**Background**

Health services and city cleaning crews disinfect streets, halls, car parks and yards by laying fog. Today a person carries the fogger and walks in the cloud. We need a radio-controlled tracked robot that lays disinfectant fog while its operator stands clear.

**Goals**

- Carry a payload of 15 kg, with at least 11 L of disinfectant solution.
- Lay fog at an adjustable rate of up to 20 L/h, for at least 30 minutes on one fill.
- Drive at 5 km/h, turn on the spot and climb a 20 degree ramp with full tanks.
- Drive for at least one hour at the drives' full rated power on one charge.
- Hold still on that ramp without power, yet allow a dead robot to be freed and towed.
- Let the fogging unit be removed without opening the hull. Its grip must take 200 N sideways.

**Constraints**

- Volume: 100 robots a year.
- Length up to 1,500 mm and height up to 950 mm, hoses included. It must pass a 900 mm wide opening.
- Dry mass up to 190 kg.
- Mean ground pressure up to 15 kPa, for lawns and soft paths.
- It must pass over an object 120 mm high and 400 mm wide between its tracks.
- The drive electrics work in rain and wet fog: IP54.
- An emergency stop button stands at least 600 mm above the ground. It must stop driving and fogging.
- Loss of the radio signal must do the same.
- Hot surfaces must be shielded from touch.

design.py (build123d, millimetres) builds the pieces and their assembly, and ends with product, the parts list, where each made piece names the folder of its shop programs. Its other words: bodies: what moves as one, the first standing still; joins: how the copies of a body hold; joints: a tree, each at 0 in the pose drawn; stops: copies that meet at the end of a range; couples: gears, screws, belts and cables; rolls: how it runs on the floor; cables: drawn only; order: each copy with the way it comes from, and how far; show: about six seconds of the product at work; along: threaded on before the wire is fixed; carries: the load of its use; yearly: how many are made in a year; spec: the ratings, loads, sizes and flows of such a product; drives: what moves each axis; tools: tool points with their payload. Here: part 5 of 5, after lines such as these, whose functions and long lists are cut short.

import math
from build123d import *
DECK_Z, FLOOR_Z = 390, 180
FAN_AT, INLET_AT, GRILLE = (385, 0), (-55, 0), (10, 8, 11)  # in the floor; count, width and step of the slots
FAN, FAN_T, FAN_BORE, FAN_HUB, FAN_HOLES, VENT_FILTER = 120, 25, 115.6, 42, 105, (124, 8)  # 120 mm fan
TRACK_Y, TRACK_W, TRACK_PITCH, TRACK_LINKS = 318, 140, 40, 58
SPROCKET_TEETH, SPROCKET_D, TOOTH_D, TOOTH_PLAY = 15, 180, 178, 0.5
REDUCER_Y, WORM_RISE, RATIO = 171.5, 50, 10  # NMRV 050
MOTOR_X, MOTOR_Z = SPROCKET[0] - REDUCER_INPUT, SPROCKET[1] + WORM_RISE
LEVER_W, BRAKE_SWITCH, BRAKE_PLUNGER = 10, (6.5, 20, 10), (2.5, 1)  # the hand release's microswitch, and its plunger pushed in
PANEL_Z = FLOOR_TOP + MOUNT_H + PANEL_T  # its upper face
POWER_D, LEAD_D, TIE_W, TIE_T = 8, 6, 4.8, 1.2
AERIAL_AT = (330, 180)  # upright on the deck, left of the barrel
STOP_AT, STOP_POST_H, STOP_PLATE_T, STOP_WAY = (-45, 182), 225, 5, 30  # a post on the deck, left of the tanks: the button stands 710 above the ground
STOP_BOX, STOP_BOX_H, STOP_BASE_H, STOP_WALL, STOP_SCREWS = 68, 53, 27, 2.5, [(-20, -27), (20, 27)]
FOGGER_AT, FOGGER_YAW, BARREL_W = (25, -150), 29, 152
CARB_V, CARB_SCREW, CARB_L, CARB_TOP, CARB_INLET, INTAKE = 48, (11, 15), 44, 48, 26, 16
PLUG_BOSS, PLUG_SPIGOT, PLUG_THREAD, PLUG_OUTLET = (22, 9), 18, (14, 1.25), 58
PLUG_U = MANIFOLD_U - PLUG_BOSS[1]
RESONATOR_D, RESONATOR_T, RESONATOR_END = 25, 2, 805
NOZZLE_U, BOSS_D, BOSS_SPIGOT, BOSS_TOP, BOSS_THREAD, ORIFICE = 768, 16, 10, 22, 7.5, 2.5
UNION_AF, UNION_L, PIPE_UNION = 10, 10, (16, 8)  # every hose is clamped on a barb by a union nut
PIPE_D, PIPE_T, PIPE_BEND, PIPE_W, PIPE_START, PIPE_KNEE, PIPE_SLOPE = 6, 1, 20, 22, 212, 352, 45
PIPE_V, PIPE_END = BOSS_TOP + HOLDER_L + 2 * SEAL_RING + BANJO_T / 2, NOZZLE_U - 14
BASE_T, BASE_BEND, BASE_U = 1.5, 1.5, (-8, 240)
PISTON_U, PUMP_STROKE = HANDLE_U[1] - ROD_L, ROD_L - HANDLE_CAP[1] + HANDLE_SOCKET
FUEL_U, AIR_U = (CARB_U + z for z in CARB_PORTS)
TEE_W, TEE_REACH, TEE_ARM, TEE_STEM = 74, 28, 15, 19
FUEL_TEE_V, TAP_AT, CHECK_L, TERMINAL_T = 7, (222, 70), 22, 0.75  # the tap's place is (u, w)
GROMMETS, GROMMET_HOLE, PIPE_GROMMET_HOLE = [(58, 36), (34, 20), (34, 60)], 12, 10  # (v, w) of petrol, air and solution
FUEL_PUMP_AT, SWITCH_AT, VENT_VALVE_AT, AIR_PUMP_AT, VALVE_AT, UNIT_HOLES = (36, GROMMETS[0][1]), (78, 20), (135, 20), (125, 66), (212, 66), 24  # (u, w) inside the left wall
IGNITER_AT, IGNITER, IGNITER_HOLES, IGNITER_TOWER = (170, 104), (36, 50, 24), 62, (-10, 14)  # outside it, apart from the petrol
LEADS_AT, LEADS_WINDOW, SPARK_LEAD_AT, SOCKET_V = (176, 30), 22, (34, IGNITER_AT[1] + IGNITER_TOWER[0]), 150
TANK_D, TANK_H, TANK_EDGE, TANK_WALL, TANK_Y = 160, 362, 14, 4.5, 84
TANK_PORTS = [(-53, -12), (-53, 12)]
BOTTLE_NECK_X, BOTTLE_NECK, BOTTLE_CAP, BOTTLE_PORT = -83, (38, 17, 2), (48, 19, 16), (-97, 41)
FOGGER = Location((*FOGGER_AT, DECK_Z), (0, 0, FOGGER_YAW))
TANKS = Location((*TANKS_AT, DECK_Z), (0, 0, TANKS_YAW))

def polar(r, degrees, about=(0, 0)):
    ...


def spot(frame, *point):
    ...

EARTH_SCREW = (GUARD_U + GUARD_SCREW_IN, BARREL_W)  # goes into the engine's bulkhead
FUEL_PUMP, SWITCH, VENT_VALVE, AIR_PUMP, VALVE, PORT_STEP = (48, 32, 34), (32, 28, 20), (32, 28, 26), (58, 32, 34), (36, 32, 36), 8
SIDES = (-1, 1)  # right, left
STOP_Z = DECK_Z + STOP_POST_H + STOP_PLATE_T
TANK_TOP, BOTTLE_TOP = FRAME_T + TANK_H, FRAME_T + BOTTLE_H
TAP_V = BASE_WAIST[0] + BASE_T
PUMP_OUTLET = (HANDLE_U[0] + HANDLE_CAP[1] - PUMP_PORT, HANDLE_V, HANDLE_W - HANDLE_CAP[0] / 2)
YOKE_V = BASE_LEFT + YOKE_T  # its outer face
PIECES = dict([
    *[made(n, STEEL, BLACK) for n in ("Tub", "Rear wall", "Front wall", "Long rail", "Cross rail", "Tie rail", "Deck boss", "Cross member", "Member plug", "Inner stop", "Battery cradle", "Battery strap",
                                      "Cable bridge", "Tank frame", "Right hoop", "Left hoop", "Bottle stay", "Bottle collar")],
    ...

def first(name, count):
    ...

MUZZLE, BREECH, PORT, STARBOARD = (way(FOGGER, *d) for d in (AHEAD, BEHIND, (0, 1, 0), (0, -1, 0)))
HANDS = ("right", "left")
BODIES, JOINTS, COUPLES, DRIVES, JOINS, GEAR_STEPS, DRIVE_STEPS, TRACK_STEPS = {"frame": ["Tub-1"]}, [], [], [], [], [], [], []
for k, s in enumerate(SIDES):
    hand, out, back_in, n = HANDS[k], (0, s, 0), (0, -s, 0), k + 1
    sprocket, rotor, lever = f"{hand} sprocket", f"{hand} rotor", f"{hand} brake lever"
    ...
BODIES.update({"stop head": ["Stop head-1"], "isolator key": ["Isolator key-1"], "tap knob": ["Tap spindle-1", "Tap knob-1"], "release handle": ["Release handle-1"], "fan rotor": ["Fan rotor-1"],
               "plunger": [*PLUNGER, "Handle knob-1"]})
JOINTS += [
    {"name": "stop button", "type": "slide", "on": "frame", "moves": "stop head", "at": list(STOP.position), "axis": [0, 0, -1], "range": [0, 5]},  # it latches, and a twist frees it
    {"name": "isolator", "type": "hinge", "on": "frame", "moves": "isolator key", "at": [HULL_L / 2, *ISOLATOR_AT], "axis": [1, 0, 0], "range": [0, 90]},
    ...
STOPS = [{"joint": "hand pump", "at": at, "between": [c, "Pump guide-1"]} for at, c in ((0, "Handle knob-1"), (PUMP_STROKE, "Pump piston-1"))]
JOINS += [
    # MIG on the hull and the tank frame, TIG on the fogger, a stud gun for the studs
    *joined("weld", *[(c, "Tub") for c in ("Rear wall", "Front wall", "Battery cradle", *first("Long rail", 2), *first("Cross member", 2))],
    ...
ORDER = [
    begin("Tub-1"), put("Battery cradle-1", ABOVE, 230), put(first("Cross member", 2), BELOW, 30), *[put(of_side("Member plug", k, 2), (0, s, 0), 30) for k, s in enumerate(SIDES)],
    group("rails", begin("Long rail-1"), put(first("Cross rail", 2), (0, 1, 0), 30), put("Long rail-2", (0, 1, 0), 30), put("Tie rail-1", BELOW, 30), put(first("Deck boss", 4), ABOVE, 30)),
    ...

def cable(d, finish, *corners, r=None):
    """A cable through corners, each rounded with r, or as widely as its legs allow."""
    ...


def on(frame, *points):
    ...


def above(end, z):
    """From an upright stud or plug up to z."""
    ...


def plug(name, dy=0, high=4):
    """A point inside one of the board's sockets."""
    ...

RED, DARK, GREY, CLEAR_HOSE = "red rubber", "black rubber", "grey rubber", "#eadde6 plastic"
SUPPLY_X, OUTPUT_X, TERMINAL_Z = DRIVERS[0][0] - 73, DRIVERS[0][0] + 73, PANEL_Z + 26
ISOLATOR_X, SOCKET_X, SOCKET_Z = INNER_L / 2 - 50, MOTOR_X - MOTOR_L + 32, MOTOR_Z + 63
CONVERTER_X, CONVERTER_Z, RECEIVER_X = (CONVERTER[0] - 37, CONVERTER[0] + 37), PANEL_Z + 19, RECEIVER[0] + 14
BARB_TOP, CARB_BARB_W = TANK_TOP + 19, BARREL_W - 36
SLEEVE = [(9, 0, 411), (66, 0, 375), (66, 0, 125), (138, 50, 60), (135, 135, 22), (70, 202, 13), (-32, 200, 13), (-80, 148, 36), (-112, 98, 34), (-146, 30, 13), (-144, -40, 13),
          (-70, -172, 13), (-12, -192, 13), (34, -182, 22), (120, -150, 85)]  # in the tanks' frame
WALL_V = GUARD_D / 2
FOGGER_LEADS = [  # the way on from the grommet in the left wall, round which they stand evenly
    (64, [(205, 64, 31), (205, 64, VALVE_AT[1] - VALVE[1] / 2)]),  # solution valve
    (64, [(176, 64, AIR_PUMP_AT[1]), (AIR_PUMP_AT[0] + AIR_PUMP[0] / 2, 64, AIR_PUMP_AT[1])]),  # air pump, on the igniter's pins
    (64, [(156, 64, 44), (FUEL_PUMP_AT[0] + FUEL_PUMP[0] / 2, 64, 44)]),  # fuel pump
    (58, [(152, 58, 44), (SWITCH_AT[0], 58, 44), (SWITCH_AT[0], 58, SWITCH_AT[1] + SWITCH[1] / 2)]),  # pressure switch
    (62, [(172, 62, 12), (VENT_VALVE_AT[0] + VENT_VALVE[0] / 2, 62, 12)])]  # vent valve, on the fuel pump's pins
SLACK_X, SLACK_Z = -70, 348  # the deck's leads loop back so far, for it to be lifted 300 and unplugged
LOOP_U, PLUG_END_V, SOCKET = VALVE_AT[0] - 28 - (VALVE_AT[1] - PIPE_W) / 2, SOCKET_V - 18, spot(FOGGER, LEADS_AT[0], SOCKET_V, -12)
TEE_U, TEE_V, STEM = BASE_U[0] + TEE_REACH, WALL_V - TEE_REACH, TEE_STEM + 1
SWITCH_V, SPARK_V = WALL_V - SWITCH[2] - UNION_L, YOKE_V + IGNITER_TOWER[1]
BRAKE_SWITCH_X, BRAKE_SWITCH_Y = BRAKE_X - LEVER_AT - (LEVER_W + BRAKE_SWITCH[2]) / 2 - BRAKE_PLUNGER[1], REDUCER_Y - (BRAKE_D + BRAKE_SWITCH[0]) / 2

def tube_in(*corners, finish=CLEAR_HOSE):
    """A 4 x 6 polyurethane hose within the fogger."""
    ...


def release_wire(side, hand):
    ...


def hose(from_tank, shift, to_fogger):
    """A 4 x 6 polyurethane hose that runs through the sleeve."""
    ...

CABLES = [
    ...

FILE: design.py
    cable(3, GREY, (CONVERTER_X[1], -58, CONVERTER_Z - 8), (166, -58, CONVERTER_Z - 8), (170, -76, 213), (262, -76, 213), (276, -40, 213), (306, -40, 213), (314, -40, 195), (FAN_AT[0] - FAN / 2, -40, 195)),
    cable(LEAD_D, GREY, *above(plug("stop"), 262), (150, 14, 262), (124, 14, SLACK_Z), (SLACK_X, 14, SLACK_Z), (SLACK_X - 20, 100, SLACK_Z), *above((*STOP_AT, STOP_Z + STOP_BOX_H - 47), SLACK_Z)[::-1]),
    cable(7, GREY, *above(plug("fogger"), SLACK_Z), (SLACK_X + 40, -20, SLACK_Z), (SLACK_X + 40, -75, SLACK_Z), (56, -75, 336), (56, SOCKET[1], 336), *above(SOCKET, 336)[::-1]),
    *[release_wire(s, hand) for s, hand in zip(SIDES, HANDS)],
    *[cable(1.3, finish, (RECEIVER_X, 45 + dy, PANEL_Z + 8), (170, 45 + dy, PANEL_Z + 8), (170, 45 + dy, 245), *above(plug("receiver", dy), 245)[::-1]) for finish, dy in ((DARK, -2.5), (RED, 0), (GREY, 2.5))],
    cable(2, DARK, (RECEIVER_X, 68, PANEL_Z + 8), *above((170, 68, PANEL_Z + 8), SLACK_Z), (60, 82, SLACK_Z), (60, 102, SLACK_Z), (AERIAL_AT[0], 102, SLACK_Z), *above((*AERIAL_AT, DECK_Z - 11), SLACK_Z)[::-1], r=10),
    *[c for s, hand in zip(SIDES, HANDS) for c in (
        cable(9, DARK, (OUTPUT_X, s * 107, TERMINAL_Z), (92, s * 107, TERMINAL_Z), (92, s * 107, SOCKET_Z), (118, s * 160, SOCKET_Z), (SOCKET_X, s * 160, SOCKET_Z)),
        cable(4, GREY, (OUTPUT_X, s * 122, TERMINAL_Z), (73, s * 122, TERMINAL_Z), (73, s * 122, SOCKET_Z), (85, s * 184, SOCKET_Z), (SOCKET_X, s * 184, SOCKET_Z)),
        cable(4, GREY, *above(plug(f"{hand} driver"), 248), (160, s * 102, 236), (110, s * 140, TERMINAL_Z), (OUTPUT_X, s * 140, TERMINAL_Z)),
        cable(4, GREY, *above(plug(f"{hand} brake"), 265), (190, s * 90, 265), (83, s * 90, 265), (83, s * (REDUCER_Y - 37.8), 265)),
        cable(3, GREY, *above(plug("release", s * 2.5), 273), (125, s * 95, 273), *above((BRAKE_SWITCH_X, s * BRAKE_SWITCH_Y, MOTOR_Z - BRAKE_SWITCH[1] / 2), 273)[::-1]))],
    *[cable(2.8, GREY, *on(FOGGER, (u, PLUG_END_V, w), (u, v, w), *lead)) for k, (v, lead) in enumerate(FOGGER_LEADS) for u, w in [polar(2.45, 18 + 72 * k, LEADS_AT)]],
    cable(2.8, GREY, *on(FOGGER, (LEADS_AT[0], PLUG_END_V, 36), (LEADS_AT[0], SPARK_V, 36), (LEADS_AT[0], SPARK_V, IGNITER_AT[1] - IGNITER[0] / 2))),  # igniter
    cable(5, DARK, *on(FOGGER, (IGNITER_AT[0] - IGNITER[1] / 2 - 14, SPARK_V, SPARK_LEAD_AT[1]), (SPARK_LEAD_AT[0], SPARK_V, SPARK_LEAD_AT[1]), (SPARK_LEAD_AT[0], 26, SPARK_LEAD_AT[1]),
                       (PLUG_U - PLUG_OUTLET, 0, 96), (PLUG_U - PLUG_OUTLET, 0, BARREL_W - 26))),  # high tension
    cable(2.6, DARK, *on(FOGGER, (155, 88, IGNITER_AT[1] + IGNITER[0] / 2), (155, YOKE_V + 2.2, BARREL_W), (EARTH_SCREW[0] + 17, YOKE_V + 2.2, BARREL_W))),  # earth
    cable(20, "#403d45 rubber", *on(TANKS, *SLEEVE), r=66),  # a hollow sleeve round the three hoses
    # Petrol: bottle > fuel pump, which primes the line and, at rest, shuts it > tee > both carburettors
    hose([(*BOTTLE_PORT, BOTTLE_TOP + 19), (*BOTTLE_PORT, 345), (-108, 40, 415), (-55, 26, 462), (-10, 6, 428)], (0, 3, 2),
         [(-92, 62, 122), (-52, *GROMMETS[0]), (FUEL_PUMP_AT[0] - FUEL_PUMP[0] / 2 - UNION_L, *GROMMETS[0])]),
    tube_in((FUEL_U, WALL_V - FUEL_PUMP[2] - UNION_L, FUEL_PUMP_AT[1]), (TEE_U, FUEL_TEE_V, FUEL_PUMP_AT[1]), (TEE_U, FUEL_TEE_V, TEE_W - TEE_ARM)),
    tube_in((TEE_U, FUEL_TEE_V + TEE_ARM, TEE_W), (FUEL_U, CARB_V, TEE_W), (FUEL_U, CARB_V, CARB_BARB_W)),
    tube_in((BASE_U[0] - STEM, FUEL_TEE_V, TEE_W), (-48, FUEL_TEE_V, TEE_W), (-42, -18, 36), (-32, -58, 66), (FUEL_U, -54, 88), (FUEL_U, -CARB_V, CARB_BARB_W), finish="#3c58c0 plastic"),
    # Starting air: hand pump and air pump, each behind its own valve > tee > left carburettor
    tube_in((*PUMP_OUTLET[:2], PUMP_OUTLET[2] - CHECK_L), (*PUMP_OUTLET[:2], 200), (78, 108, 160), (AIR_U, 116, 110), (AIR_U, 116, TEE_W), (AIR_U, WALL_V + STEM, TEE_W)),
    tube_in((AIR_PUMP_AT[0] - AIR_PUMP[0] / 2 - UNION_L, TEE_V, TEE_W), (AIR_U + TEE_ARM, TEE_V, TEE_W)),
    tube_in((AIR_U, TEE_V, TEE_W + TEE_ARM), (AIR_U, CARB_V, CARB_BARB_W)),
    # Tank pressure: right carburettor > pressure switch > check valve > vent valve, which lets both tanks down whenever the petrol is off > left tank
    tube_in((AIR_U, -CARB_V, CARB_BARB_W), (AIR_U, -CARB_V, 109), (AIR_U, -36, 90), (AIR_U, -36, 52), (SWITCH_AT[0] - PORT_STEP, -36, SWITCH_AT[1]), (SWITCH_AT[0] - PORT_STEP, SWITCH_V, SWITCH_AT[1])),
    tube_in(*[(u, v, SWITCH_AT[1]) for u, v in ((SWITCH_AT[0] + PORT_STEP, SWITCH_V), (SWITCH_AT[0] + PORT_STEP, 4), (VENT_VALVE_AT[0] - PORT_STEP, 4), (VENT_VALVE_AT[0] - PORT_STEP, WALL_V - VENT_VALVE[2] - CHECK_L))]),
    hose([(TANK_PORTS[1][0], TANK_Y + TANK_PORTS[1][1], BARB_TOP), (TANK_PORTS[1][0], TANK_Y + TANK_PORTS[1][1], 418), (-18, 10, 434)], (0, 0, -4),
         [(-98, 58, 112), (-60, *GROMMETS[1]), (50, *GROMMETS[1]), (74, 33, 40), (112, 20, 40), (120, -20, 36), (VENT_VALVE_AT[0] + PORT_STEP + 10, -20, 22), (VENT_VALVE_AT[0] + PORT_STEP, 14, VENT_VALVE_AT[1]),
          (VENT_VALVE_AT[0] + PORT_STEP, WALL_V - VENT_VALVE[2] - UNION_L, VENT_VALVE_AT[1])]),
    # Solution: left tank > right tank > tap > valve > a loop that lets the pipe move with the hot resonator > nozzle
    cable(6, CLEAR_HOSE, *on(TANKS, *above((TANK_PORTS[0][0], TANK_Y + TANK_PORTS[0][1], BARB_TOP), 424), *above((TANK_PORTS[1][0], TANK_PORTS[1][1] - TANK_Y, BARB_TOP), 424)[::-1]), r=40),
    hose([(TANK_PORTS[0][0], TANK_PORTS[0][1] - TANK_Y, BARB_TOP), (TANK_PORTS[0][0], TANK_PORTS[0][1] - TANK_Y, 424), (-18, -10, 434)], (0, -3, 2),
         [(-96, 54, 124), (-46, *GROMMETS[2]), (84, *GROMMETS[2]), (170, TAP_V + 11, TAP_AT[1]), (TAP_AT[0] - 19, TAP_V + 11, TAP_AT[1])]),
    tube_in((TAP_AT[0], TAP_V + 30, TAP_AT[1]), (TAP_AT[0], -4, TAP_AT[1]), (VALVE_AT[0], 18, VALVE_AT[1]), (VALVE_AT[0], 29, VALVE_AT[1])),
    tube_in((VALVE_AT[0] - 28, PIPE_V, VALVE_AT[1]), (LOOP_U, PIPE_V, VALVE_AT[1]), (LOOP_U, PIPE_V, PIPE_W), (PIPE_START - PIPE_UNION[0], PIPE_V, PIPE_W)),
]
product = {
    "name": "Tracked disinfection fogging robot",
    "yearly": 100,
    "pieces": PIECES,
    "bodies": BODIES,
    "joins": JOINS,
    "joints": JOINTS,
    "stops": STOPS,
    "couples": COUPLES,
    "drives": DRIVES,
    "rolls": {"along": [1, 0, 0], "wheels": []},  # it rolls on its tracks, driven by both sprockets
    "tools": [{"on": "Tank frame-1", "at": list(spot(TANKS, 0, 0, TANK_H / 2)), "payload_kg": 15}],
    "cables": CABLES,
    "order": ORDER,
    "show": [{"move": {"isolator": 90, "tap": 90, "hand pump": PUMP_STROKE}, "seconds": 0.8}, {"move": {"hand pump": 0}, "seconds": 0.6},
             *[{"move": {"right sprocket": a, "left sprocket": a, "roll": a / 360 * SPROCKET_TEETH * TRACK_PITCH, "fan": fan}, "seconds": 2.5} for a, fan in ((540, 3600), (0, 7200))]],
    "carries": [{"on": ["Tank frame-1"], "newtons": 150}],
    "spec": {
        "grams": 155500,
        "ip": 54,  # the hull; the fogger stands in the open
        "volts": 48, "watts": 1760, "run_hours": 1.1,  # at the motors' full rating; about 5 on level ground
        "hot": {"Chamber-1": 700, "Resonator-1": 550},
        "loads": [*[{"joint": f"{hand} sprocket", "newton_metres": 150} for hand in HANDS], *[{"in": c, "bar": 0.3} for c in first("Solution tank", 2)],
                  {"on": "Handle tube-1", "newtons": 200, "way": list(PORT)}],
        "flows": [{"of": "water", "bar": 0.3, "in": list(spot(FOGGER, PIPE_START + 3, PIPE_V, PIPE_W)), "out": list(spot(FOGGER, RESONATOR_END - 3, 0, BARREL_W)), "bore": ORIFICE}],
    },
}
